**Kick-off: robotic hand kit for teaching**

Schools and makers who already own a small desk arm ask us for a hand to put on it. We want a right-hand kit with a thumb and four fingers. Learners build it, command gestures and pick up light things.

**What it must do**
- Each digit moves on its own command and curls at three joints. From open to closed, its tip turns at least 130 degrees.
- The open hand measures 170 to 220 mm from wrist edge to longest fingertip.
- It grips and holds a 50 g object.
- Closed and upright, it carries 500 g laid over the fingers.
- Learners will hold a digit still while it closes. The motor must not stall when they do.
- Learners can see how motion gets from motor to fingertip, and can build and strip the hand with hand tools.

**What it must fit**
- The arm's wrist plate: four M3 screws in a 48 x 10 mm rectangle, put in from the back.
- The arm can spare 350 g for the hand.
- The user's controller: five three-pin hobby-servo outputs at 2.54 mm pitch, 5 V. The hand needs no electronics of its own beyond that.

**Where it works**
- Indoors and dry, on a desk, a lesson at a time.

**Business**
- 800 kits a year.
- Parts, made pieces and packing together: 45 euros a kit, with any tooling spread over the first year's kits.

Processes and suppliers are open. Please come back with a layout, the reasons for it, and an honest list of what is still unproven.

## Design

**1. What the brief loads**

Three cases size the hand.
- 500 g over the closed fingers is 5 N. A strap can slide onto one finger, so each finger must take all of it.
- A held digit must leave the servo below its stall torque.
- A 50 g grip needs 0.5 N of friction. At an assumed friction coefficient of 0.3 on two sides, that is 0.8 N of squeeze.

**2. One small servo per digit, in the palm**

A servo at every joint would take 15 servos: 135 g at 9 g each, and three times the cost. Five standard-size servos, at about 40 g, use 200 g of the 350 g, and four of them at 20 mm wide fill 80 mm of palm before any gaps. Five 9 g servos weigh 45 g, run on 5 V and give 150 N mm. They stand in windows in a palm plate that is 78 mm wide below the finger prongs, not counting the thumb's lug. Each digit's three joints are therefore coupled.

**3. Links that push and pull, not cords**

A cord only pulls, so a return spring would oppose the small servo through the whole closing stroke. I use a pushrod and two crossed linkages:
- The rod turns the root segment about the knuckle.
- A drive link from a fixed anchor to the middle segment's tail folds the middle joint.
- A tip link from the root segment to the fingertip folds the tip.

A finger's joints turn 56 + 96 + 54 = 206 degrees between stops. The thumb's turn 43 + 55 + 61 = 159 degrees. Its drive link is curved, to pass round the foot of the thumb bracket.

Finger pivots are spaced 40 and 38 mm, with 30 mm from the last pivot to the centre of the round tip. The open hand is then 212 mm long.

**4. A rod that gives when a finger is held**

With a rigid rod, a held finger stalls its servo. Here the horn carries a brass swivel block that slides along a tube on the rod, between two springs.
- The horn radius is 11 mm. A finger's 55 to 57 degrees of horn gives up to about 2 x 11 x sin 28.2° = 10.4 mm of stroke.
- The long spring is 0.5 mm wire with 10 active coils, about 0.43 N/mm. Fitted at 18.85 mm from 31.5 mm free, it starts at 12.65 x 0.43 = 5.4 N.
- With the finger held open through the whole stroke it reaches 5.4 + 10.4 x 0.43 = 9.9 N. At the horn that is at most 9.9 x 11 = 109 N mm, before friction.
- The short spring starts at 4.2 x 1.88 = 7.9 N and holds a washer against the end of the tube. The two preloads therefore don't cancel: a free rod follows the block up to 5.4 N in closing and 7.9 - 5.4 = 2.5 N in opening.

The horn is a short, stout arm, 14 mm to its end. The closest servo axes are 19.1 mm apart and a horn hub has a radius of 3.6 mm, so the arm clears its neighbour by 1.5 mm. An 18 mm arm could strike it.

**5. Flat digits in layers**

Root segment and fingertip share one layer, and the middle segment lies beside them with a 0.5 mm washer between. Each segment is then a single flat plate, and the links run in the open on either side. Screw heads that another layer passes over are sunk.

**6. Sheet, because of 45 euros and 800 kits**

Moulding the eight plastic shapes, at an assumed 2,000 euros a tool, adds 16,000 / 800 = 20 euros a kit in the first year. Instead:
- **Palm plate and digits:** 4 mm polycarbonate, milled. This asks for one thickness, through cuts and inside corners of at least 1 mm radius, for a 2 mm cutter. Digit pivots are drilled afterwards, 3.1 mm for M3 and 2.1 mm for M2, to keep play small.
- **Cover:** 4 mm cast acrylic, laser cut.
- **Links:** 0.91 mm stainless 304, laser cut and tumbled, with round ends.
- **Brackets and anchors:** 1.21 mm stainless 304, cut and bent with a 1.25 mm inside radius, holes clear of the bend.
- **Swivel block:** 8 mm hexagon brass, sawn, turned, cross drilled and tapped.
- **Spring guide:** 3 x 0.4 mm stainless tube, sawn to 25 mm. Its length sets the long spring's preload.
- **Pushrod:** 2 mm stainless wire, 58 mm long, threaded M2 at one end.
- **Springs:** coiled from spring steel wire.

**7. Keeping the palm plate from cracking**

In acrylic, a straight digit would bear only about 5 N at its tip, backward or sideways, by estimate, and the palm plate is what would break. Learners push harder than that and broken acrylic cuts, so the palm plate and digits are polycarbonate, which bends before it breaks. It has to be milled, which costs more than laser cutting.

Each finger bolts to a 12 mm wide prong. Its M3 bolts stand on the centre line, which leaves 4.3 mm of plate beside each hole. The bracket lies behind the prong and the anchor in front, so the bolts clamp the plate between steel.

The servo's ear screws are too near its case for closed holes, which would leave a web of about 1.2 mm. They stand in 2.2 mm slots that open into the window.

**8. Stops in the hand**

| | Open | Closed |
|---|---|---|
| Finger | tip link meets a screw in the middle segment | middle segment lands on the anchor |
| Thumb | curved link meets the middle joint's washers | lobe of the root meets a nut |

The load over a closed finger goes into the anchor, not the servo. With 5 N at the tip joint, 31.5 mm out from the middle joint, the anchor takes about 5 x 31.5 / 5.2 = 30 N.

The upper edges of the closed middle segments slope about 36° down to the front. On a plain edge, a strap would need a friction coefficient of tan 36° = 0.73 to stay, against the 0.3 assumed. Each middle segment therefore has a round nose at its front end, about 6 mm above its edge and 3.5 mm above the tip link. The nose's back stands square to the segment's centre line, which slopes 34°, so the strap would have to climb 90 - 34 = 56° to pass it. The nose lies in the middle segment's own layer, so the fingertip and tip link turn past it.

**9. Bought parts**

Servos with leads and plugs, short horns, M2 ball links, shoulder screws, wheel collars, nylon shoulder washers, 16 mm standoffs, a cable tie, and metric screws, nuts and washers. Pivots have lock nuts, left 0.1 mm short of clamping.

**10. Order of assembly**

1. Tip the servos into their windows, lead first, and bolt them down. Hold the M2 nuts with pliers, as the case is too near for a socket.
2. Tie each digit's root and tip segments together with the tip link and hang the root on its bracket. Add the anchor, then the middle segment with its drive link, then the ball link.
3. Bolt the digits to the palm and fit the standoffs.
4. Drill each horn's outer hole to 3 mm and screw the block on through it. Centre the servos and fit the horns.
5. Hold the spring and collar that belong between block and ball socket, slide in the guide, and screw the rod home through them. Thread on the rest from behind and tighten the set screws.
6. Tie the leads to the plate, fit the cover and set the pulse limits.

**11. Check against the brief**

| Target | Verdict |
|---|---|
| Own command, three joints, tip turns 130° | Met: 206° for fingers, 159° for the thumb |
| Open length 170 to 220 mm | Met: 212 mm |
| 350 g | To be tested; estimated at about 0.3 kg |
| Wrist screws 48 x 10 mm | Hole pattern met; fit on the arm to be checked before release. On a palm plate 12 mm shorter, the thumb's servo would stand between the upper two screws, where a flat arm plate leaves it no room. Measured from the wrist edge, the servo's case starts at 23.9 mm and the upper screws stand at 15.5 mm, so the arm's plate must end less than 23.9 - 15.5 = 8.4 mm above their centres. The screws pass from the back through 3.4 mm holes and need four M3 nuts in front, which aren't in the model yet |
| Five servo outputs, 5 V | Met: five 5 V servos, each with a three-contact plug at 2.54 mm |
| No stall when held in closing | To be tested: 109 of 150 N mm before friction |
| Grip 50 g | To be tested: an estimated 0.3 N at each of four fingertips presses 1.2 N against the palm, for 0.8 N needed |
| Carry 500 g | To be tested: 5 N x 44.6 mm over a prong's 22.9 mm³ gives 10 MPa nominal. To slide off, a strap would have to climb 56° over the noses of the middle segments |
| Motion in sight, hand tools | Met: rods and links are open. Building takes screwdrivers, keys, pliers and a 3 mm drill for the horns; stripping means cutting the cable tie |
| Indoors and dry | Met; nothing is sealed. Wear and servo heat over a lesson aren't shown, and have to be tested |
| 45 euros | Not costed; served by sheet parts, small servos and no moulds, but milling the polycarbonate adds to it. Parts, made pieces, packing and any tooling must be priced before release |

**Weak spots still open**
- A hard push on a straight digit's tip, backward or sideways, can bend the palm plate for good. How much it bears in polycarbonate has still to be tested. If a learner's push bends it, the plate must be thicker or the prongs wider.
- A digit held shut while it opens has only about 3 mm of give. After that its servo can stall. The brief speaks only of closing, so I have still to ask the buyer whether opening counts too; if it does, the short spring must be longer and softer.
- The upper standoff hole leaves 1.5 mm of plate to the servo windows. The standoff should move to a wider part of the plate before release.
- The thumb uses only about 37 degrees of its servo, so it is positioned more coarsely.
- A 90 degree command overruns the stops, so the pulse limits must be set before use.

design.py (build123d, millimetres) builds the pieces and their assembly, and ends with product, the parts list, where each made piece names the folder of its shop programs. Its other words: bodies: what moves as one, the first standing still; joints: a tree, each at 0 in the pose drawn; stops: copies that meet at the end of a range; loops: pins that close a linkage; springs: their two ends; cables: drawn only; order: each copy with the way it comes from, and how far; show: about six seconds of the product at work; stands: false if it is held, hung or bolted down; mounted: what a wall, door or bench holds; carries: the load of its use; yearly: how many are made in a year; spec: the ratings, loads, sizes and flows of such a product.

FILE: design.py
"""Five-finger servo hand: black plastic plates, stainless links, sprung pushrods."""
from collections import defaultdict
from math import acos, atan2, cos, degrees, radians, sin, sqrt
from types import SimpleNamespace

from build123d import *


# Stock and fits
PLATE, SHEET, BRACKET = 4, 0.91, 1.21  # plastic plates, stainless links, stainless brackets
BEND_R = 1.25
BEND = BEND_R + BRACKET  # from a bracket's outer face to the end of its bend
M2_HOLE, M3_HOLE, BOLT_HOLE = 2.2, 3.2, 3.4  # laser-cut pivots in steel, and fixed M3 bolts
M2_DRILL, M3_DRILL = 2.1, 3.1  # pivots drilled in the plates, for little play
SUNK_HEAD, SINK_D = 3.8, 4  # a sunk M2 head, and its seat in a plate
M2_NUT, M2_INSERT, M2_FLATS, M2_CORNERS = 1.6, 0.6, 4, 4.7
M2_WASHER, M3_WASHER, PLAY = 0.3, 0.5, 0.1
INSIDE_R = 1.5  # inside corners of the plates are rounded, for the cutter and so that edges don't crack

# Palm and cover, drawn in (y, z); the palm's inner face is x = 0
KNUCKLES = [(6, 94, -10), (29, 100.5, 0), (52.5, 93.5, 10), (72.5, 81.5, 20)]  # origin and splay of each finger
PRONG_NEAR, PRONG_FAR, PRONG_H = -4.5, 7.5, 16.5  # a prong's sides, from that origin
PRONG_MID = (PRONG_NEAR + PRONG_FAR) / 2  # its bolts stand in the middle, 2 d from both edges
# The thumb lug reaches 2 d past its bolts, so that it doesn't crack
PALM_EDGE = [(78, 74), (78, 0), (1, 0), (-7, 38), (-24, 38), (-23, 52.5), (-3.5, 59), (0, 76)]  # the wrist
WRIST, WRIST_PITCH = (30, 10.5), (48, 10)  # four M3 bolts, put in from the back, for an arm's plate below the thumb's servo
TIE, TIE_PITCH, TIE_HOLE = (72, 22), 8, 4  # a cable tie through two holes binds all leads to the plate
STANDOFFS, STANDOFF_L = [(20, 64.5), (50.5, 41)], 16
COVER_EDGE = [(5, 68), (4, 58), (11, 35), (19.5, 35.5), (29, 41), (44.5, 41), (53, 26), (67.5, 24.5), (72.5, 52.5),
              (58.5, 77), (47.5, 83), (21, 79)]
COVER_HOLES, COVER_HOLE_D = [(19, 48), (30, 54.5), (40.5, 58), (52, 62), (64, 46)], 6.5

# 9 g hobby servo: ear holes 27.8 apart, 21-tooth spline of 4.8
CASE_L, CASE_W, CASE_UP, CASE_DOWN, CASE_END = 22.8, 12.2, 6.8, 15.9, 6.1
EARS_L, EAR_T, EAR_PITCH, EAR_HOLE_D = 32.3, 2.5, 27.8, 2
WINDOW_PLAY, WINDOW_R = 0.5, 1  # the case is tipped into its window, lead first
EAR_SLOT = 2.2  # ISO 273 for M2; open to the window, as a closed hole would leave a web that cracks
CASE_MID = CASE_END - CASE_L / 2
EAR_HOLES = [(CASE_MID + k * EAR_PITCH / 2, 0) for k in (-1, 1)]
BOSS_D, BOSS_TOP, SPLINE_D, SPLINE_TEETH, SPLINE_TOP = 11.6, 10.8, 4.8, 21, 13.8
HORN_R, HORN_END, HORN_T, HORN_TOP = 11, 3, 1.9, 15  # a short, stout horn: the usual 18 mm arm would strike the next servo's hub
SERVOS = [(11, 60.5, 100), (29.5, 66.5, 90), (47.5, 60, -90), (64, 49, 90)]  # output axis and heading
THUMB_SERVO = (25, 30, 180)
WIRE_D, LEAD_Z = 1.1, 4 - CASE_DOWN
LEAD_LANES, PLUGS, PLUG_PITCH = [61.5, 65, 58, 68.5], (2, 94, 12), 4
PLUG_L, PLUG_W, PLUG_T = 14, 7.8, 2.6

# Pushrods. The long spring holds the block against a washer, and the short one, which is stronger, holds that washer
# against the end of the spring guide: the rod follows the block up to 5.4 N in closing and 2.5 N in opening
ROD_D, ROD_L, ROD_THREAD, ROD_IN = 2, 58, 8, 7  # the thread is screwed ROD_IN into the socket, until it bottoms
BLOCK_AF, BLOCK_L, BLOCK_BORE = 8, 8, 3.6  # the guide may rock in the bore
BLOCK_D, BLOCK_CHAMFER = 9.4, 0.6  # the turned chamfer that breaks the corners
SEAT_D, SEAT = 6.1, 2  # a recess in the block centres the long spring
SHOULDER_D, SHOULDER_L, SWIVEL_THREAD = 3, 2, 2  # the screw on which the block swivels
COLLAR_D, COLLAR_L, COLLAR_BORE, CHAMFER = 7, 5, 2.1, 0.3
SET_SCREW_D, SET_SCREW_L = 3, 3
GUIDE_D, GUIDE_WALL, GUIDE_L = 3, 0.4, 25  # a tube on the rod, inside the long spring and the block
WASHER_D, WASHER_T, WASHER_NECK = 7, 0.8, 4.3  # a shoulder washer, whose neck centres the short spring
WASHER_LIFT = 0.15  # the rod leans 3 degrees in the block, so the washer bears on its rim
SPRING_D = 5.8
SPRINGS = {  # fitted length, free length, wire, active coils
    "Long spring": (GUIDE_L - WASHER_LIFT - BLOCK_L + SEAT, 31.5, 0.5, 10),  # takes a blocked digit's whole stroke, at under 10 N
    "Short spring": (8.5, 12.7, 0.6, 5)}
OPENING_GIVE = 3  # of the short spring, at 9.4 N on the rod
BALL_D, BALL_H, STUD_L, SOCKET_D, SOCKET_L = 4.8, 6, 7, 7.5, 14
ROD_Z = HORN_TOP - HORN_T + SHOULDER_L + BLOCK_AF / 2  # above the servo's ears


def polar(r, angle):
    return Vector(r * cos(radians(angle)), r * sin(radians(angle)))


def heading(v):
    return degrees(atan2(v.Y, v.X))


# A digit works in its own XY plane and curls anticlockwise. Its layers, along z:
WEB_Z = 6.8  # outer face of the pivot brackets' webs
ROOT_Z = WEB_Z + M3_WASHER  # root and tip
MIDDLE_Z = WEB_Z - PLATE
DRIVE_Z = MIDDLE_Z - M2_WASHER  # upper face of the drive link
ANCHOR_Z = MIDDLE_Z + M2_NUT + BRACKET  # a knuckle anchor's web stands back: the root passes it even when it rocks in its play
LINK_Z = ROOT_Z + PLATE + M2_WASHER
LINK_W, THUMB_LINK_W = 6, 5
FOOT_H = WEB_Z + PRONG_MID + 3.7  # from the web to the far edge of a knuckle foot

# Pins of the two crossed four-bars, each in the frame of the piece that carries it
FINGER = SimpleNamespace(
    pivot=Vector(13.5, 5), anchor=Vector(-7.5, 24), bolts=[(0, -PRONG_MID), (10, -PRONG_MID)],
    root=40, ball=polar(11.5, -113), root_pin=polar(8.7, 52),
    middle=38, tail=polar(19.7, -164.5), stop=Vector(24.5, 3.9),  # the tip link meets the stop screw when the finger is open
    tip=30, tip_pin=polar(7, -170), drive=29, link=30,
    reach=SOCKET_L + COLLAR_L + GUIDE_L - WASHER_LIFT - BLOCK_L / 2,  # from ball to block: the front collar butts on the socket
    opened=72, closed=128)  # angles of the root segment at its stops
THUMB = SimpleNamespace(
    pivot=Vector(-11.5, 11.7), anchor=Vector(9.5, 27.5), bolts=[(5.5, -4.2), (17.5, -4.2)],
    root=25, ball=polar(9.5, 18), root_pin=polar(7.5, 70),
    middle=20, tail=polar(7, 100), stop=Vector(9.5, -7.2),
    tip=22, tip_pin=polar(6.5, -152), drive=43.5, link=14.3,
    reach=36, opened=141.6, closed=184.5)
THUMB_Z = 39.8  # height of the thumb's plane

# Outlines: corners, and the discs round the pins
ROOT_EDGE = [(-2, 5.3), (20, 3.8), (33, 3.8), (46, -6), (41, -8.9), (0, -13.5)]
ROOT_HEEL, ROOT_SLOT, ROOT_SLOT_SIZE = ((-1.5, -5.5), 11.3), (15, -4), (10, 3.2)
MIDDLE_EDGE = [(-19, -9.2), (38, -7), (38, 7), (13, 7), (8, 8.6), (-1, 8.6), (-21, -1.8)]  # its pad for the anchor
MIDDLE_NOSE = ((38, -9.5), 4)  # keeps a strap on a closed finger, which slopes down to the front
TIP_EDGE, TIP_HEEL = [(0, -6), (16, -8.5), (31, -5.3), (28, 0.5), (9.5, 0.5), (3, 8)], ((0, 1.2), 8.5)
THUMB_ROOT_EDGE, THUMB_HEEL = [(2, -8), (25, -8.5), (25, 7.5), (2, 9)], ((3.5, 0.5), 10.5)
THUMB_LOBE = (polar(9, 50), 3)  # meets the stop screw's nut at full curl
THUMB_MIDDLE_EDGE = [(0, -8), (8, -11), (17, -9), (20, -4), (20, 4), (0, 4)]
THUMB_TIP_EDGE, THUMB_PAD = [(-6, -6), (3, -8), (15, -7.5), (23, -5), (20, 2), (0, 2)], ((21, 0.5), 7)
BIG_JOINT_R, SMALL_JOINT_R, TIP_R, LOBE_R, TAIL_R = 9, 7.3, 5.5, 3.5, 4
BOW = [(0, 0), (17, -10), (34, -3.2)]  # the curved link's way round the thumb's pivot

POSES = {"index": 121, "middle": 124.5, "ring": 124.8, "little": 125, "thumb": 170}  # angles of the root segments

UP = (Align.CENTER, Align.CENTER, Align.MIN)
DOWN = (Align.CENTER, Align.CENTER, Align.MAX)
KNUCKLE_PLACES = [Location((y, z), -splay) for y, z, splay in KNUCKLES]
SERVO_PLACES = [Location((y, z), heading) for y, z, heading in SERVOS + [THUMB_SERVO]]


def outline(corners, radius, discs=()):
    """A polygon with rounded corners, joined with discs (centre, radius)."""
    with BuildSketch(mode=Mode.PRIVATE) as shape:
        with BuildLine():
            FilletPolyline(*corners, radius=radius, close=True)
        make_face()
        for centre, r in discs:
            with Locations(centre):
                Circle(r)
        if discs:
            offset(amount=INSIDE_R)
            offset(amount=-INSIDE_R)
    return shape.sketch


def segment(shape, m3=(), m2=(), sunk_below=(), sunk_above=()):
    """A plastic plate with its pivot holes; sunk heads let the next layer pass."""
    with BuildPart() as plate:
        extrude(shape, PLATE, dir=(0, 0, 1))
        for points, d in ((m3, M3_DRILL), (m2, M2_DRILL)):
            for point in points:
                with Locations(point):
                    Hole(d / 2)
        for place in [Pos(p) * Rot(X=180) for p in sunk_below] + [Pos(p) * Pos(Z=PLATE) for p in sunk_above]:
            with Locations(place):
                CounterSinkHole(M2_DRILL / 2, SINK_D / 2, counter_sink_angle=90)
    return plate.part


def make_palm_plate():
    prongs = [(place * Pos(corner)).position for place in KNUCKLE_PLACES
              for corner in ((PRONG_NEAR, 0), (PRONG_NEAR, PRONG_H), (PRONG_FAR, PRONG_H), (PRONG_FAR, 0))]
    bolts = [place * Pos(-z, y) for place in KNUCKLE_PLACES for y, z in FINGER.bolts] + [(-y, THUMB_Z - z) for y, z in THUMB.bolts]
    with BuildSketch() as shape:
        add(outline(prongs + PALM_EDGE, INSIDE_R))
        with Locations(*[place * Pos(CASE_MID, 0) for place in SERVO_PLACES]):
            RectangleRounded(CASE_L + WINDOW_PLAY, CASE_W + WINDOW_PLAY, WINDOW_R, mode=Mode.SUBTRACT)
            SlotCenterToCenter(EAR_PITCH, EAR_SLOT, mode=Mode.SUBTRACT)
        with Locations(*bolts, *STANDOFFS):
            Circle(BOLT_HOLE / 2, mode=Mode.SUBTRACT)
        with Locations(WRIST), GridLocations(*WRIST_PITCH, 2, 2):
            Circle(BOLT_HOLE / 2, mode=Mode.SUBTRACT)
        with Locations(TIE), GridLocations(0, TIE_PITCH, 1, 2):
            Circle(TIE_HOLE / 2, mode=Mode.SUBTRACT)
    return segment(shape.sketch)


def make_palm_cover():
    with BuildSketch() as shape:
        add(outline(COVER_EDGE, 1))
        with Locations(*COVER_HOLES):
            Circle(COVER_HOLE_D / 2, mode=Mode.SUBTRACT)
        with Locations(*STANDOFFS):
            Circle(BOLT_HOLE / 2, mode=Mode.SUBTRACT)
    return segment(shape.sketch)


def make_root_segment():
    joint = Vector(FINGER.root, 0)
    with BuildSketch() as shape:
        add(outline(ROOT_EDGE, INSIDE_R, [ROOT_HEEL, (joint, BIG_JOINT_R), (joint + FINGER.root_pin, LOBE_R)]))
        with Locations(ROOT_SLOT):
            RectangleRounded(*ROOT_SLOT_SIZE, 1, mode=Mode.SUBTRACT)
    return segment(shape.sketch, [(0, 0), joint], [FINGER.ball], sunk_below=[joint + FINGER.root_pin])


def make_middle_segment():
    joint = Vector(FINGER.middle, 0)
    shape = outline(MIDDLE_EDGE, 1, [(FINGER.tail, TAIL_R), (joint, SMALL_JOINT_R), MIDDLE_NOSE])
    return segment(shape, [(0, 0), joint], [FINGER.stop], sunk_above=[FINGER.tail])


def make_fingertip():
    end = Vector(FINGER.tip, 0)
    shape = outline(TIP_EDGE, 3, [TIP_HEEL, (FINGER.tip_pin, TAIL_R), (end, TIP_R)])
    return segment(shape, [(0, 0)], [end], sunk_below=[FINGER.tip_pin])


def make_thumb_root():
    joint = Vector(THUMB.root, 0)
    lobes = [(joint + THUMB.root_pin, LOBE_R), (joint + THUMB_LOBE[0], THUMB_LOBE[1])]
    shape = outline(THUMB_ROOT_EDGE, 1, [THUMB_HEEL, (joint, BIG_JOINT_R), *lobes])
    return segment(shape, [(0, 0), joint], [THUMB.ball], sunk_below=[joint + THUMB.root_pin])


def make_thumb_middle():
    joint = Vector(THUMB.middle, 0)
    shape = outline(THUMB_MIDDLE_EDGE, 3, [((0, 0), BIG_JOINT_R), (joint, SMALL_JOINT_R), (THUMB.tail, TAIL_R)])
    return segment(shape, [(0, 0), joint], sunk_below=[THUMB.stop], sunk_above=[THUMB.tail])


def make_thumb_tip():
    shape = outline(THUMB_TIP_EDGE, 3, [((0, 0), SMALL_JOINT_R), (THUMB.tip_pin, LOBE_R), THUMB_PAD])
    return segment(shape, [(0, 0)], [(THUMB.tip, 0)], sunk_below=[THUMB.tip_pin])


def straight_link(length, width):
    with BuildPart() as link:
        with BuildSketch():
            with Locations((length / 2, 0)):
                SlotCenterToCenter(length, width)
        extrude(amount=SHEET)
        with Locations((0, 0), (length, 0)):
            Hole(M2_HOLE / 2)
    return link.part


def make_drive_link():  # ties the middle segment's tail to the anchor, behind the finger
    return straight_link(FINGER.drive, LINK_W)


def make_tip_link():
    return straight_link(FINGER.link, LINK_W)


def make_thumb_tip_link():
    return straight_link(THUMB.link, THUMB_LINK_W)


def make_curved_link():
    with BuildPart() as link:
        with BuildSketch():
            with BuildLine(mode=Mode.PRIVATE):
                bow = ThreePointArc(*BOW)
                neck = TangentArc(bow @ 1, (THUMB.drive, 0), tangent=bow % 1)
            SlotArc(bow, THUMB_LINK_W)
            SlotArc(neck, THUMB_LINK_W)
        extrude(amount=SHEET)
        with Locations((0, 0), (THUMB.drive, 0)):
            Hole(M2_HOLE / 2)
    return link.part


def bracket(web, span, foot, bolts, pin, pin_d, sunk=False):
    """An angle: the web lies on z = 0 and runs along +x; the foot stands on x = 0, with foot = (y from, y to, height)."""
    with BuildPart() as angle:
        extrude(web, BRACKET, dir=(0, 0, 1))
        with BuildSketch(Plane.XZ.offset(-span[1])):
            with Locations((BEND, BEND)):
                Circle(BEND)
                Circle(BEND_R, mode=Mode.SUBTRACT)
            Rectangle(BEND, BEND, align=Align.MIN, mode=Mode.INTERSECT)
        extrude(amount=span[1] - span[0])
        with BuildSketch(Plane.YZ):
            with Locations((foot[0], BEND)):
                RectangleRounded(foot[1] - foot[0], foot[2] - BEND, 1.5, align=Align.MIN)
            with Locations((span[0], BEND)):
                Rectangle(span[1] - span[0], 1.5, align=Align.MIN)
            with Locations(*bolts):
                Circle(BOLT_HOLE / 2, mode=Mode.SUBTRACT)
        extrude(amount=BRACKET)
        with Locations(Pos(pin) * Rot(X=180)):
            if sunk:
                CounterSinkHole(pin_d / 2, SUNK_HEAD / 2, counter_sink_angle=90)
            else:
                Hole(pin_d / 2)
    return angle.part


def web_outline(corners, discs):
    """Rounded at its free corners, square where it meets the bend."""
    with BuildSketch(mode=Mode.PRIVATE) as shape:
        with BuildLine():
            FilletPolyline(*corners, radius=1)
            Line(corners[-1], corners[0])
        make_face()
        for centre, r in discs:
            with Locations(centre):
                Circle(r)
    return shape.sketch


def make_knuckle_bracket():
    # Carries the root pivot. Its spur clears the corners of the ball stud's nut, and relieves the stop screw
    # only when an open finger is forced back
    span, pin = (-14.5, 4.5), Vector(FINGER.pivot.X - PLATE, -FINGER.pivot.Y)
    slant = -FINGER.opened - heading(FINGER.ball)
    spur = [pin + polar(r, slant) + polar(M2_CORNERS / 2, slant + 90) for r in (4, FINGER.ball.length + 2)]
    web = web_outline([(BEND, span[0]), (12, -9), *spur, (17, 6.8), (BEND, span[1])], [(pin, 5)])
    return bracket(web, span, (*span, FOOT_H), [(-y, WEB_Z - z) for y, z in FINGER.bolts], pin, M3_HOLE)


def make_knuckle_anchor():  # carries the drive link; the middle segment lands on its bevelled corner at full curl
    span, pin, land = (6.5, 20), (-FINGER.anchor.X, FINGER.anchor.Y), [(12, 25.55), (9.4, 27.3)]
    web = web_outline([(BEND, span[0]), (12, 13.8), *land, (3.8, 27.3), (3.8, span[1]), (BEND, span[1])], [((11.3, 17), 3.3)])
    foot = (-4.5, span[1], FOOT_H - WEB_Z + ANCHOR_Z)
    return bracket(web, span, foot, [(y, ANCHOR_Z - z) for y, z in FINGER.bolts], pin, M2_HOLE, sunk=True)


def make_thumb_bracket():
    span, pin = (2, 23), (-THUMB.pivot.X, THUMB.pivot.Y)
    web = web_outline([(BEND, span[0]), (13, 6), (16.8, 14.4), (10.5, 22), (BEND, span[1])], [(pin, 6)])
    return bracket(web, span, (*span, 14.5), [(y, WEB_Z - z) for y, z in THUMB.bolts], pin, M3_HOLE)


def make_thumb_anchor():
    span, pin, z0 = (-22, -2), (THUMB.anchor.X - PLATE, -THUMB.anchor.Y), MIDDLE_Z + BRACKET
    web = web_outline([(BEND, span[0]), (2.8, -27.5), (8.5, -27.5), (9, -17), (6, span[1]), (BEND, span[1])], [(pin, 3)])
    return bracket(web, span, (*span, 12), [(-y, z0 - z) for y, z in THUMB.bolts], pin, M2_HOLE)


def make_swivel_block():
    with BuildPart() as block:
        Cylinder(BLOCK_D / 2, BLOCK_L)
        chamfer(block.edges().filter_by(GeomType.CIRCLE), BLOCK_CHAMFER)
        with BuildSketch():
            RegularPolygon(BLOCK_AF / 2, 6, major_radius=False)
        extrude(amount=BLOCK_L / 2, both=True, mode=Mode.INTERSECT)
        Hole(BLOCK_BORE / 2)
        with Locations((0, 0, BLOCK_L / 2)):
            Hole(SEAT_D / 2, SEAT)
        with Locations(Plane.XZ):
            Hole(1)  # M2, for the shoulder screw
    return block.part


def make_pushrod():
    with BuildPart() as wire:
        Cylinder(ROD_D / 2, ROD_L, align=UP)  # M2 for ROD_THREAD from z = 0
        chamfer(wire.edges().filter_by(GeomType.CIRCLE), CHAMFER)
    return wire.part


def ring(bore, outside, height):
    with BuildPart() as tube:
        Cylinder(outside / 2, height, align=UP)
        Hole(bore / 2)
    return tube.part


def make_spring_guide():
    return ring(GUIDE_D - 2 * GUIDE_WALL, GUIDE_D, GUIDE_L)


def coil(fitted, free, wire, turns):
    return ring(SPRING_D - 2 * wire, SPRING_D, fitted)


def make_long_spring():
    return coil(*SPRINGS["Long spring"])


def make_short_spring():
    return coil(*SPRINGS["Short spring"])


# Bought parts
def make_collar():
    with BuildPart() as collar:
        Cylinder(COLLAR_D / 2, COLLAR_L)
        chamfer(collar.edges().filter_by(GeomType.CIRCLE), CHAMFER)
        Hole(COLLAR_BORE / 2)
        with Locations(Rot(Y=90)):
            Cylinder(SET_SCREW_D / 2, COLLAR_D, align=UP, mode=Mode.SUBTRACT)
    return collar.part


def make_seat_washer():
    with BuildPart() as washer:
        Cylinder(WASHER_D / 2, WASHER_T, align=UP)
        Cylinder(WASHER_NECK / 2, WASHER_T + SEAT, align=UP)
        Hole(M2_HOLE / 2)
    return washer.part


def make_shoulder_screw():
    with BuildPart() as pin:
        add(screw("pan", 2, SHOULDER_L + SWIVEL_THREAD))
        Cylinder(2.5, 0.6, align=UP)
        Cylinder(SHOULDER_D / 2 - 0.025, SHOULDER_L, align=DOWN)
    return pin.part


def make_servo_case():
    with BuildPart() as case:
        with BuildSketch(Plane.XY.offset(-CASE_DOWN)):
            with Locations((CASE_MID, 0)):
                RectangleRounded(CASE_L, CASE_W, 0.6)
        extrude(amount=CASE_DOWN + CASE_UP)
        with BuildSketch(Plane.XY.offset(3.6), Plane.XY.offset(-10.2)):  # seams of lid and floor
            with Locations((CASE_MID, 0)):
                Rectangle(CASE_L + 1, CASE_W + 1)
                Rectangle(CASE_L - 0.5, CASE_W - 0.5, mode=Mode.SUBTRACT)
        extrude(amount=0.25, mode=Mode.SUBTRACT)
        with BuildSketch():
            with Locations((CASE_MID, 0)):
                RectangleRounded(EARS_L, CASE_W, 1)
            with Locations(*EAR_HOLES):
                Circle(EAR_HOLE_D / 2, mode=Mode.SUBTRACT)
        extrude(amount=EAR_T)
        with BuildSketch(Plane.XY.offset(CASE_UP)):
            Circle(BOSS_D / 2)
            with Locations((-6.6, 0)):
                Circle(2.8)
        extrude(amount=BOSS_TOP - CASE_UP)
        with Locations((0, 0, BOSS_TOP)):
            Hole(SPLINE_D / 2 + 0.2, 2)
        with Locations((CASE_END, 0, LEAD_Z)):
            Box(3, 3 * WIRE_D + 0.6, WIRE_D + 0.6, mode=Mode.SUBTRACT)  # the lead's outlet
    return case.part

def make_servo_output():
    with BuildPart() as output:
        with Locations((0, 0, SPLINE_TOP)):
            Cylinder(SPLINE_D / 2, SPLINE_TOP - BOSS_TOP + 2, align=DOWN)
            with PolarLocations(SPLINE_D / 2, SPLINE_TEETH):
                Box(0.5, 0.3, 2.6, align=DOWN, mode=Mode.SUBTRACT)
            Hole(1, 4)
    return output.part


def make_servo_horn():  # its outer hole is drilled out for the shoulder at assembly
    with BuildPart() as horn:
        with BuildSketch(Plane.XY.offset(HORN_TOP)):
            Polygon((0, -3.4), (HORN_R, -HORN_END), (HORN_R, HORN_END), (0, 3.4), align=None)
            with Locations((HORN_R, 0)):
                Circle(HORN_END)
        extrude(amount=-HORN_T)
        with Locations((0, 0, HORN_TOP)):
            Cylinder(3.6, HORN_TOP - BOSS_TOP - 0.5, align=DOWN)
        add(make_servo_output(), mode=Mode.SUBTRACT)
        Hole(M2_HOLE / 2)
        with Locations((HORN_R, 0)):
            Hole(SHOULDER_D / 2)
        with Locations((7, 0)):
            Hole(0.5)
    return horn.part

def make_servo_plug():  # three contacts at 2.54
    with BuildPart() as plug:
        Box(PLUG_T, PLUG_L, PLUG_W, align=(Align.CENTER, Align.MIN, Align.MIN))
        with Locations(*[(0, PLUG_L, PLUG_W / 2 + k * 2.54) for k in (-1, 0, 1)]):
            Box(1, 12, 1, mode=Mode.SUBTRACT)
    return plug.part


def make_cable_tie():  # drawn tight round four leads, the plate between its holes and the thumb's lead; its tail cut off
    length, width = 4 * WIRE_D + PLATE + WIRE_D, TIE_PITCH - TIE_HOLE + 0.9
    with BuildPart() as tie:
        with BuildSketch():
            RectangleRounded(length + 2, width + 2, 2)
            RectangleRounded(length, width, 1, mode=Mode.SUBTRACT)
        extrude(amount=1.25, both=True)
        with Locations((-length / 2, 0)):
            Box(3.6, 5, 4.7, align=(Align.MAX, Align.CENTER, Align.CENTER))
    return tie.part


def make_ball_stud():
    with BuildPart() as stud:
        with BuildSketch():
            RegularPolygon(2, 6, major_radius=False)
        extrude(amount=1.8)
        Cylinder(1.1, BALL_H, align=UP)
        Cylinder(1, STUD_L, align=DOWN)
        with Locations((0, 0, BALL_H)):
            Sphere(BALL_D / 2)
    return stud.part


def make_ball_socket():  # the rod leaves along +z; the mouth faces -y
    with BuildPart() as socket:
        Sphere(SOCKET_D / 2, rotation=(90, 0, 0))
        Cylinder(2.4, SOCKET_L, align=UP)
        with Locations((0, -1.5, 0)):
            Box(SOCKET_D, SOCKET_D, SOCKET_D + 1, align=(Align.CENTER, Align.MAX, Align.CENTER), mode=Mode.SUBTRACT)
        Sphere(BALL_D / 2 + 0.03, rotation=(90, 0, 0), mode=Mode.SUBTRACT)
        with Locations((0, 0, SOCKET_L)):
            Hole(ROD_D / 2, ROD_IN)
    return socket.part


def screw(head, d, length):
    """The shank points to -z from the face that bears; a sunk head ends at z = 0."""
    across, high = {("cap", 3): (5.5, 3), ("pan", 3): (5.6, 2.4), ("pan", 2): (4, 1.6), ("sunk", 2): (SUNK_HEAD, 0), ("set", 3): (3, 0)}[head, d]
    with BuildPart() as part:
        Cylinder(d / 2, length, align=DOWN)
        chamfer(part.edges().sort_by(Axis.Z)[0], 0.12 * d)
        if head == "sunk":
            Cone(d / 2, across / 2, (across - d) / 2, align=DOWN)
        elif high:
            Cylinder(across / 2, high, align=UP)
            fillet(part.edges().sort_by(Axis.Z)[-1], 0.4 if head == "cap" else high / 2)
        with BuildSketch(Plane.XY.offset(high)):
            if head in ("cap", "set"):
                RegularPolygon(1.25 if high else 0.75, 6, major_radius=False)
            else:
                Rectangle(d, d / 4)
                Rectangle(d / 4, d)
        extrude(amount=-0.45 * d, mode=Mode.SUBTRACT)
    return part.part


def hexagon(d, flats, height, insert=0):
    """A nut or standoff; a lock nut has the collar of its nylon insert on top."""
    with BuildPart() as nut:
        Cylinder(0.58 * flats, height, align=UP)
        chamfer(nut.edges().filter_by(GeomType.CIRCLE), 0.07 * flats)
        with BuildSketch():
            RegularPolygon(flats / 2, 6, major_radius=False)
        extrude(amount=height, mode=Mode.INTERSECT)
        if insert:
            Cylinder(0.47 * flats, height + insert, align=UP)
            fillet(nut.edges().sort_by(Axis.Z)[-1], 0.1 * flats)
        Hole(d / 2)
    return nut.part


# Where each copy sits, what it moves with, and how it goes in.
# Pivot screws and their washers float in their holes, but each is listed with one body
places, bodies, travel = defaultdict(list), defaultdict(list), {}
joints, loops, stops, springs, cables, order = [], [], [], [], [], []
FLIP = Rot(X=180)
PALM = Plane.YZ.location


def put(piece, place, body="frame"):
    places[piece].append(place)
    bodies[body].append(f"{piece}-{len(places[piece])}")
    return bodies[body][-1]


def way(place, x=0, y=0, z=1):
    return (place * Pos(x, y, z)).position - place.position


def fit(steps, piece, place, body="frame", side=1, travel=16):
    """Puts a copy on along its own z axis."""
    steps.append({"put": [put(piece, place, body)], "from": way(place, z=side), "travel": travel})
    return steps[-1]["put"][0]


def aside(steps, first, name, move):
    """The steps from this one on are done on the bench, and what they build goes in as one."""
    steps[first:] = [{"group": name, "steps": steps[first:]}, {"put": [f"@{name}"], **move}]


def meet(p, r, q, s, side):
    """The angle of an arm of length r about p whose end lies s from q."""
    d = (q - p).length
    return heading(q - p) + side * degrees(acos((r * r + d * d - s * s) / (2 * r * d)))


def linkage(k, angle):
    """Root, middle, tip, drive link and tip link of a digit at this angle of its root."""
    root = Location(k.pivot, angle)
    b, g = (root * Pos(k.root, 0)).position, (root * Pos(k.root, 0) * Pos(k.root_pin)).position
    middle = Location(b, meet(b, k.tail.length, k.anchor, k.drive, 1 if k is FINGER else -1) - heading(k.tail))
    e, d = (middle * Pos(k.middle, 0)).position, (middle * Pos(k.tail)).position
    tip = Location(e, meet(e, k.tip_pin.length, g, k.link, 1) - heading(k.tip_pin))
    f = (tip * Pos(k.tip_pin)).position
    return root, middle, tip, Location(k.anchor, heading(d - k.anchor)), Location(g, heading(f - g))


def at_rest(name):
    """Until a digit is blocked, the springs' preload keeps its block and washer on their seats."""
    return {f"{name} buffer.slide": 0, f"{name} opening buffer": 0}


def hinge(name, on, moves, place, **more):
    # Only the servos have a range: links drive the other hinges, and none turns all round
    joints.append({"name": name, "type": "hinge", "on": on, "moves": moves, "at": place.position, "axis": way(place),
                   "after": at_rest(name.split()[0]), **more})


def add_digit(name, k, frame, angle, socket):
    """Builds a digit aside; returns its steps and the copies that meet at the ends of its travel."""
    thumb, steps = k is THUMB, []
    root, middle, tip, drive, link = (frame * place for place in linkage(k, angle))
    R, M, T, D, L = (f"{name} {part}" for part in ("root", "middle", "tip", "drive link", "tip link"))
    pieces = (["Thumb root", "Thumb middle", "Thumb tip", "Curved link", "Thumb tip link", "Thumb bracket", "Thumb anchor"] if thumb else
              ["Root segment", "Middle segment", "Fingertip", "Drive link", "Tip link", "Knuckle bracket", "Knuckle anchor"])
    tail, tip_pin, stop = middle * Pos(k.tail), tip * Pos(k.tip_pin), middle * Pos(k.stop)
    top, drive_z = ROOT_Z + PLATE, DRIVE_Z - SHEET

    def above(piece, pin, z, body):
        return fit(steps, piece, pin * Pos(Z=z), body)

    def below(piece, pin, z, body):
        return fit(steps, piece, pin * Pos(Z=z) * FLIP, body)

    # root and tip, tied by the tip link; on a pivot the lock nut stops PLAY short of clamping
    plates = [put(pieces[0], root * Pos(Z=ROOT_Z), R), put(pieces[2], tip * Pos(Z=ROOT_Z), T)]
    steps.append({"put": plates})
    for pin, body in ((link, R), (tip_pin, T)):
        below("Sunk screw", pin, ROOT_Z + PLAY, body)
        above("Nylon washer M2", pin, top, body)
    tip_link = above(pieces[4], link, LINK_Z, L)
    for pin, body in ((link, R), (tip_pin, T)):
        above("Lock nut M2", pin, LINK_Z + SHEET + PLAY, body)
    for pin, body in ((root, R), (middle, M), (tip, T)):
        below("Nylon washer M3", pin, ROOT_Z, body)

    # the thumb's pivot is on the palm side and its anchor behind; a finger's are the other way round
    front, back = frame * Rot(Y=180), frame * Pos(X=PLATE) * FLIP
    fit(steps, pieces[5], (front if thumb else back) * Pos(Z=-WEB_Z))
    below("Cap screw M3x12", root, WEB_Z - BRACKET, "frame")
    above("Washer M3", root, top, "frame")
    above("Lock nut M3", root, top + M3_WASHER + PLAY, "frame")
    first, anchor_z = len(steps), MIDDLE_Z + BRACKET if thumb else ANCHOR_Z
    anchor = put(pieces[6], (back if thumb else front) * Pos(Z=-anchor_z))
    steps.append({"put": [anchor]})
    above("Pan screw M2x6" if thumb else "Sunk screw", drive, anchor_z, "frame")
    if not thumb:  # a nut, drawn tight on the web, makes the screw a rigid post
        below("Nut M2", drive, ANCHOR_Z - BRACKET, "frame")
    below("Nylon washer M2", drive, MIDDLE_Z, "frame")
    aside(steps, first, f"{name} anchor", {"from": way(frame, 0, -1, 0), "travel": 20})

    # the middle segment takes the drive link before it goes on
    first, plate = len(steps), put(pieces[1], middle * Pos(Z=MIDDLE_Z), M)
    steps.append({"put": [plate]})
    stop_screw = below("Sunk screw M2x12" if thumb else "Pan screw M2x12", stop, MIDDLE_Z, M)
    stop_nut = above("Nut M2", stop, WEB_Z, M)
    above("Sunk screw", tail, WEB_Z - PLAY, M)
    below("Nylon washer M2", tail, MIDDLE_Z, M)
    drive_link = fit(steps, pieces[3], drive * Pos(Z=drive_z), D, side=-1)
    below("Lock nut M2", tail, drive_z - PLAY, M)
    aside(steps, first, M, {"from": way(frame, z=-1), "travel": 16})
    below("Lock nut M2", drive, drive_z - PLAY, "frame")
    if thumb:
        washers = [below("Washer M3", middle, MIDDLE_Z - n * M3_WASHER, M) for n in range(2)]  # they stop the curved link
        below("Cap screw M3x16", middle, MIDDLE_Z - 2 * M3_WASHER, M)
        above("Lock nut M3", middle, top + PLAY, M)
        above("Cap screw M3x16", tip, top, T)
        below("Washer M3", tip, MIDDLE_Z, T)
        below("Lock nut M3", tip, MIDDLE_Z - M3_WASHER - PLAY, T)
    else:
        for pin, body in ((middle, R), (tip, T)):
            above("Cap screw M3x14", pin, top, body)
            below("Lock nut M3", pin, MIDDLE_Z - PLAY, body)

    # the ball link comes snapped together; its lock nut is drawn tight
    stud = root * Location(k.ball, heading(k.ball))
    ball_link = [put("Ball socket", socket, f"{name} rod"), put("Ball stud", stud * Pos(Z=top), R)]
    steps.append({"put": ball_link, "from": way(stud), "travel": 10})
    below("Lock nut M2", stud, ROOT_Z, R)

    hinge(f"{name} knuckle", "frame", R, root * Pos(Z=ROOT_Z))
    hinge(f"{name} middle joint", R, M, middle * Pos(Z=ROOT_Z))
    hinge(f"{name} tip joint", M, T, tip * Pos(Z=ROOT_Z))
    hinge(f"{name} anchor pin", "frame", D, drive * Pos(Z=DRIVE_Z))
    hinge(f"{name} link pin", R, L, link * Pos(Z=LINK_Z))
    for pair, pin in (([D, M], tail * Pos(Z=DRIVE_Z)), ([L, T], tip_pin * Pos(Z=LINK_Z))):
        loops.append({"between": pair, "at": pin.position, "axis": way(pin)})
    loops.append({"between": [f"{name} rod", R], "type": "ball", "at": socket.position})
    return steps, [[drive_link, washers[1]], [plates[0], stop_nut]] if thumb else [[tip_link, stop_screw], [plate, anchor]]


def ball_at(k, frame, angle):
    return frame * Location(k.pivot, angle) * Pos(k.ball) * Pos(Z=ROOT_Z + PLATE + BALL_H)


def add_servo(name, servo, horn):
    unit = [put("Servo case", servo), put("Servo output", horn, f"{name} horn")]
    order.append({"put": unit, "from": way(servo), "travel": 20})
    for hole in EAR_HOLES:
        fit(order, "Pan screw M2x12", servo * Pos(hole) * Pos(Z=EAR_T))
        fit(order, "Nut M2", servo * Pos(hole) * Pos(Z=-PLATE) * FLIP, travel=4)  # held with pliers: the case is too near for a socket
    return unit


def add_pushrod(name, k, horn, line, stroke, open_stop):
    """Horn, block and sprung rod. line stands in the block, with z along the rod and away from the ball."""
    H, B, W, P, first = f"{name} horn", f"{name} block", f"{name} washer", f"{name} rod", len(order)
    swivel, out, along = horn * Pos(HORN_R, 0), way(horn), way(line)
    closing = line if k is THUMB else line * FLIP  # the thumb is pulled shut, a finger pushed
    push, seat = way(closing), closing * FLIP * Pos(Z=BLOCK_L / 2 + WASHER_LIFT)
    upright = Plane(line.position, x_dir=out, z_dir=push - out * out.dot(push)).location
    fit(order, "Servo horn", horn, H)
    fit(order, "Shoulder screw", swivel * Pos(Z=HORN_TOP - HORN_T) * FLIP, B)
    block = put("Swivel block", upright * Rot(Z=90), B)
    order.append({"put": [block], "from": out, "travel": 8})
    aside(order, first, H, {"from": out, "travel": 15})
    fit(order, "Pan screw M2x4", horn * Pos(Z=HORN_TOP), H, travel=6)

    # what lies between block and socket is held there, and the rod is screwed home through it; the rest is threaded on behind
    washer, guide = put("Seat washer", seat, W), put("Spring guide", seat * FLIP, P)
    sides = [("Long spring", closing * Pos(Z=BLOCK_L / 2 - SEAT), B), ("Short spring", seat * Pos(Z=WASHER_T), W)]
    sideways, behind = {"from": way(line, 1, 0, 0), "travel": 20}, {"from": along, "travel": 45}
    for move, (piece, near, body) in zip((sideways, behind), sides[::-1] if k is THUMB else sides):
        far = near * Pos(Z=SPRINGS[piece][0])
        collar, spring = far * Pos(Z=COLLAR_L / 2), put(piece, near, W)
        if body == W:
            order.append({"put": [washer], **move})
        order.append({"put": [spring], **({"path": [along * -(SEAT + PLAY), way(line, 20, 0, 0)]} if move is sideways else move)})
        order.append({"put": [put("Collar", collar, P)], **move})
        if move is sideways:
            order.append({"put": [guide], **behind})
            fit(order, "Pushrod", line * Pos(Z=SOCKET_L - ROD_IN - k.reach), P, travel=50)
        fit(order, "Set screw", collar * Pos(X=ROD_D / 2 + SET_SCREW_L) * Rot(Y=90), P, travel=5)
        springs.append({"copy": spring, "from": [body, near.position], "to": [P, far.position]})

    hinge(f"{name} swivel", H, B, swivel * Pos(Z=HORN_TOP))
    # With the servo at one end, the digit is forced toward the other; the buffer's turn is the play in the block's bore
    servo, slide, give, (opened, closed) = f"{name} servo", *at_rest(name), travel[name]
    joints.append({"name": f"{name} buffer", "type": "turn-slide", "on": B, "moves": W, "at": line.position, "axis": -way(upright),
                   "about": way(upright, 0, 1, 0), "range": {"slide": [0, stroke]}, "after": {servo: closed, give: 0}})
    joints.append({"name": give, "type": "slide", "on": W, "moves": P, "at": seat.position, "axis": push,
                   "range": [0, OPENING_GIVE], "after": {servo: opened, slide: 0}})
    for joint, at, pair in ((slide, 0, [washer, block]), (slide, stroke, open_stop), (give, 0, [washer, guide])):
        stops.append({"joint": joint, "at": at, "between": pair})


def add_lead(n, servo):
    """A finger's lead runs under the cover to the tie, the thumb's behind the palm."""
    outlet, ahead = (servo * Pos(CASE_END - 1.5, 0, LEAD_Z)).position, way(servo, 1, 0, 0)
    plug, across, down = Vector(PLUGS) + (n * PLUG_PITCH, 0), (0, 1, 0), (0, 0, -1)
    if n < len(LEAD_LANES):
        gap, tied = 2 - STANDOFF_L, (n - 3.5) * WIRE_D
        route = [((gap, outlet.Y + 5, outlet.Z + 5 * ahead.Z), across), *[((gap, LEAD_LANES[n], z), down) for z in (43, 31)]]
    else:
        tied = PLATE + WIRE_D / 2
        route = [(outlet + (0, -6, 5), (0, 0, 1)), ((12.5, 24, 40), across), ((12.5, 54, 39), across), ((12.5, 62, 30), down)]
    route = [(outlet, ahead), *route, *[((tied, TIE[0] + y, TIE[1]), across) for y in (-2, 8)], (plug + (0, 0, PLUG_W / 2), across)]
    for k, colour in enumerate(("#f08020", "#d02818", "#5a3218")):
        cables.append({"d": WIRE_D, "finish": f"{colour} plastic", "through": [
            ["frame", Vector(p) + Vector(1, 0, 0).cross(Vector(d)) * (k - 1) * WIRE_D, d] for p, d in route]})
    put("Servo plug", Pos(plug))


def horn_angle(k, servo, ball):
    """The angle of the horn on its servo that brings the ball there."""
    x, y, z = (servo.inverse() * ball).position
    return meet(Vector(), HORN_R, Vector(x, y), sqrt(k.reach ** 2 - (z - ROD_Z) ** 2), -1 if k is THUMB else 1)


order.append({"put": [put("Palm plate", PALM)]})
FRAMES = [Pos(0, y, z) * Rot(X=90 - splay) for y, z, splay in KNUCKLES] + [Pos(Z=THUMB_Z) * FLIP]
SERVO_FRAMES = [PALM * seat * Pos(Z=PLATE) for seat in SERVO_PLACES[:-1]] + [PALM * SERVO_PLACES[-1] * FLIP]
hand = []
for (name, angle), frame, servo in zip(POSES.items(), FRAMES, SERVO_FRAMES):
    k = THUMB if name == "thumb" else FINGER
    ball, *ends = (ball_at(k, frame, a) for a in (angle, k.opened, k.closed))
    posed = horn_angle(k, servo, ball)
    horn, travel[name] = servo * Rot(Z=posed), [round(horn_angle(k, servo, end) - posed, 2) for end in ends]
    unit = add_servo(name, servo, horn)
    centre, shut = ((horn * Rot(Z=turn) * Pos(HORN_R, 0, ROD_Z)).position for turn in (0, travel[name][1]))
    along, out = (centre - ball.position).normalized(), way(servo)
    line = Plane(centre, x_dir=out - along * out.dot(along), z_dir=along).location
    stroke = round(abs((shut - ends[0].position).length - k.reach), 2)  # of the block on the rod, if the digit is held open
    # The pulse limits take the digit from stop to stop; beyond them the horn runs on into a spring. Motor and gears hold it
    hinge(f"{name} servo", "frame", f"{name} horn", horn * Pos(Z=BOSS_TOP), range=sorted(travel[name]), holds_by=unit[::-1])

    socket = line * Pos(Z=-k.reach) * Rot(Z=0 if way(line, 0, 1, 0).dot(way(ball)) > 0 else 180)
    steps, meeting = add_digit(name, k, frame, angle, socket)
    hand.append((name, k, horn, line, stroke, meeting[0]))
    stops += [{"joint": f"{name} servo", "at": at, "between": pair} for at, pair in zip(travel[name], meeting)]
    order += [{"group": name, "steps": steps}, {"put": [f"@{name}"], "from": way(frame, 0, 1, 0), "travel": 60}]
    for y, z in k.bolts:
        fit(order, "Pan screw M3x12", frame * Pos(PLATE + BRACKET, y, z) * Rot(Y=90))
        fit(order, "Nut M3", frame * Pos(-BRACKET, y, z) * Rot(Y=-90), travel=8)
for point in STANDOFFS:
    fit(order, "Standoff", PALM * Pos(point) * FLIP * Rot(Z=30), travel=20)
    fit(order, "Pan screw M3x8", PALM * Pos(point) * Pos(Z=PLATE))
for n, drive in enumerate(hand):
    add_lead(n, SERVO_FRAMES[n])
    add_pushrod(*drive)
order.append({"put": [copy for copy in bodies["frame"] if "plug" in copy], "from": [0, 1, 0], "travel": 20})
order.append({"put": [put("Cable tie", Pos((PLATE - 3 * WIRE_D) / 2, *TIE) * Rot(X=90))], "in_place": "tied"})
fit(order, "Palm cover", PALM * Pos(Z=-STANDOFF_L - PLATE), side=-1, travel=10)
for point in STANDOFFS:
    fit(order, "Pan screw M3x8", PALM * Pos(point) * Pos(Z=-STANDOFF_L - PLATE) * FLIP, travel=10)


def copies(piece, shape):
    return [place * shape for place in places[piece]]


if __name__ == "__main__":
    assembly = Compound(children=[
        *copies("Palm plate", make_palm_plate()),  # Palm plate
        *copies("Palm cover", make_palm_cover()),  # Palm cover
        *copies("Root segment", make_root_segment()),  # Root segment
        *copies("Middle segment", make_middle_segment()),  # Middle segment
        *copies("Fingertip", make_fingertip()),  # Fingertip
        *copies("Drive link", make_drive_link()),  # Drive link
        *copies("Tip link", make_tip_link()),  # Tip link
        *copies("Knuckle bracket", make_knuckle_bracket()),  # Knuckle bracket
        *copies("Knuckle anchor", make_knuckle_anchor()),  # Knuckle anchor
        *copies("Thumb root", make_thumb_root()),  # Thumb root
        *copies("Thumb middle", make_thumb_middle()),  # Thumb middle
        *copies("Thumb tip", make_thumb_tip()),  # Thumb tip
        *copies("Curved link", make_curved_link()),  # Curved link
        *copies("Thumb tip link", make_thumb_tip_link()),  # Thumb tip link
        *copies("Thumb bracket", make_thumb_bracket()),  # Thumb bracket
        *copies("Thumb anchor", make_thumb_anchor()),  # Thumb anchor
        *copies("Swivel block", make_swivel_block()),  # Swivel block
        *copies("Pushrod", make_pushrod()),  # Pushrod
        *copies("Spring guide", make_spring_guide()),  # Spring guide
        *copies("Long spring", make_long_spring()),  # Long spring
        *copies("Short spring", make_short_spring()),  # Short spring
        *copies("Servo case", make_servo_case()),  # Servo case
        *copies("Servo output", make_servo_output()),  # Servo output
        *copies("Servo horn", make_servo_horn()),  # Servo horn
        *copies("Servo plug", make_servo_plug()),  # Servo plug
        *copies("Collar", make_collar()),  # Collar
        *copies("Shoulder screw", make_shoulder_screw()),  # Shoulder screw
        *copies("Cable tie", make_cable_tie()),  # Cable tie
        *copies("Ball stud", make_ball_stud()),  # Ball stud
        *copies("Ball socket", make_ball_socket()),  # Ball socket
        *copies("Standoff", hexagon(3, 5.5, STANDOFF_L)),  # Standoff
        *copies("Cap screw M3x12", screw("cap", 3, 12)),  # Cap screw M3x12
        *copies("Cap screw M3x14", screw("cap", 3, 14)),  # Cap screw M3x14
        *copies("Cap screw M3x16", screw("cap", 3, 16)),  # Cap screw M3x16
        *copies("Pan screw M3x8", screw("pan", 3, 8)),  # Pan screw M3x8
        *copies("Pan screw M3x12", screw("pan", 3, 12)),  # Pan screw M3x12
        *copies("Pan screw M2x4", screw("pan", 2, 4)),  # Pan screw M2x4
        *copies("Pan screw M2x6", screw("pan", 2, 6)),  # Pan screw M2x6
        *copies("Pan screw M2x12", screw("pan", 2, 12)),  # Pan screw M2x12
        *copies("Sunk screw", screw("sunk", 2, 10)),  # Sunk screw
        *copies("Sunk screw M2x12", screw("sunk", 2, 12)),  # Sunk screw M2x12
        *copies("Set screw", screw("set", SET_SCREW_D, SET_SCREW_L)),  # Set screw
        *copies("Nut M2", hexagon(2, M2_FLATS, M2_NUT)),  # Nut M2
        *copies("Nut M3", hexagon(3, 5.5, 2.4)),  # Nut M3
        *copies("Lock nut M2", hexagon(2, M2_FLATS, M2_NUT, M2_INSERT)),  # Lock nut M2
        *copies("Lock nut M3", hexagon(3, 5.5, 2.4, 1.6)),  # Lock nut M3
        *copies("Washer M3", ring(M3_HOLE, 7, M3_WASHER)),  # Washer M3
        *copies("Seat washer", make_seat_washer()),  # Seat washer
        *copies("Nylon washer M3", ring(M3_HOLE, 7, M3_WASHER)),  # Nylon washer M3
        *copies("Nylon washer M2", ring(M2_HOLE, 5, M2_WASHER)),  # Nylon washer M2
    ])


def made(names, material, finish, **more):
    return {n: {"folder": n.lower().replace(" ", "_"), "material": material, "finish": finish, **more} for n in names}


def thread(male, d, z0, z1):
    return [{"male": male, "d": d, "pitch": {2: 0.4, 3: 0.5}[d], "from": [0, 0, z0], "to": [0, 0, z1]}]


def gesture(raised, seconds):
    """These digits are straight and the others curled; with nothing in the hand, the springs carry the rods along."""
    move = {f"{name} servo": ends[name not in raised] for name, ends in travel.items()}
    return {"move": move | {joint: 0 for name in travel for joint in at_rest(name)}, "seconds": seconds}


SERVO, BALL_LINK = "hobby servo micro 9 g, plastic gears, 0.15 N m", "ball link M2, 4.8 ball, snap-on socket"
product = {
    "name": "Five-finger servo hand",
    "yearly": 800,

    "pieces": {
        **made(["Palm plate", "Root segment", "Middle segment", "Fingertip", "Thumb root",
                "Thumb middle", "Thumb tip"], "polycarbonate", "#14161e plastic"),
        **made(["Palm cover"], "acrylic", "#14161e plastic"),
        **made(["Drive link", "Tip link", "Thumb tip link", "Curved link", "Knuckle bracket", "Knuckle anchor", "Thumb bracket",
                "Thumb anchor", "Spring guide"], "stainless steel 304", "stainless steel"),
        **made(["Pushrod"], "stainless steel 304", "stainless steel", threads=thread(True, 2, 0, ROD_THREAD)),
        **made(SPRINGS, "spring steel", "steel"),
        **made(["Swivel block"], "brass C360", "brass"),
        "Servo case": {"bought": SERVO, "material": "pa6, glass-filled", "finish": "#12227a plastic", "grams": 8.3},
        "Servo output": {"bought": SERVO, "material": "brass", "finish": "brass", "grams": 0.7,
                         "threads": thread(False, 2, SPLINE_TOP, SPLINE_TOP - 4)},
        "Servo horn": {"bought": "servo horn, heavy-duty single arm 14 long, 21 teeth", "material": "pom", "finish": "white plastic", "grams": 0.3},
        "Servo plug": {"bought": "servo plug, 3 contacts at 2.54: 5 V supply and signal from the user's controller",
                       "material": "PA6", "finish": "black plastic", "grams": 0.3},
        "Ball stud": {"bought": BALL_LINK, "material": "steel", "finish": "nickel", "grams": 0.9, "threads": thread(True, 2, 0, -STUD_L)},

        "Ball socket": {"bought": BALL_LINK, "material": "PA6", "finish": "#f07830 plastic", "grams": 0.4,
                        "threads": thread(False, 2, SOCKET_L, SOCKET_L - ROD_IN)},
        "Collar": {"bought": "wheel collar for a 2 mm rod, 2.1 x 7 x 5, tapped M3, nickel-plated brass", "material": "brass",
                   "finish": "nickel", "grams": 1.3,
                   "threads": [{"male": False, "d": SET_SCREW_D, "pitch": 0.5, "from": [COLLAR_D / 2, 0, 0], "to": [ROD_D / 2, 0, 0]}]},
        "Shoulder screw": {"bought": "cross-recess shoulder screw 3 x 2, M2 x 2, stainless", "material": "stainless steel",
                           "finish": "stainless steel", "grams": 0.3, "threads": thread(True, 2, -SHOULDER_L, -SHOULDER_L - SWIVEL_THREAD)},
        "Standoff": {"bought": "hexagon standoff M3 x 16, female-female, 5.5 across flats, brass", "material": "brass",
                     "finish": "brass", "grams": 2.8, "threads": thread(False, 3, 0, STANDOFF_L)},
        **{n: {"bought": f"ISO4762 {n.split()[-1]}", "finish": "stainless steel"} for n in places if n.startswith("Cap")},
        **{n: {"bought": f"ISO7045 {n.split()[-1]}"} for n in places if n.startswith("Pan")},
        **{n: {"bought": f"countersunk cross-recess screw M2 x {length}, DIN 965", "material": "steel", "finish": "nickel",
               "grams": length / 50, "threads": thread(True, 2, -1, -length)} for n, length in (("Sunk screw", 10), ("Sunk screw M2x12", 12))},
        "Set screw": {"bought": "ISO4026 M3x3"},
        **{f"Nut {m}": {"bought": f"ISO4032 {m}"} for m in ("M2", "M3")},
        **{f"Lock nut {m}": {"bought": f"ISO10511 {m}"} for m in ("M2", "M3")},
        **{f"Nylon washer {m}": {"bought": f"NYLON {m}"} for m in ("M2", "M3")},
        "Washer M3": {"bought": "ISO7089 M3"},
        "Seat washer": {"bought": "nylon shoulder washer M2, flange 7 x 0.8, neck 4.3 x 2", "material": "PA6",
                        "finish": "black plastic", "grams": 0.06},
        "Cable tie": {"bought": "nylon cable tie, 2.5 wide, drawn round the leads and the plate", "material": "pa66", "finish": "black plastic", "grams": 0.15},
    },
    "bodies": bodies, "joints": joints, "loops": loops, "stops": stops, "springs": springs, "cables": cables, "order": order,
    "show": [gesture(POSES, 1.2), gesture([], 1.2), gesture(["index"], 0.8), gesture(["index", "middle"], 0.8),
             gesture(POSES, 1), gesture([], 1)],
    "stands": False, "mounted": ["Palm plate-1"],  # by the wrist holes
    # 500 g rests on the curled fingers, which lie on their stops; a grip by the servos alone holds far less
    "carries": [{"on": [f"Middle segment-{n}" for n in range(1, 5)], "newtons": 5}],
    "spec": {"volts": 5, "grams": 296,
             "work": [{"drive": f"{name} servo", "by": "motor", "out": f"{name} knuckle", "rated": 150,
                       "travel": k.closed - k.opened, "newtons": 60} for name, k, *_ in hand]},  # N mm: 0.3 N at a fingertip
}
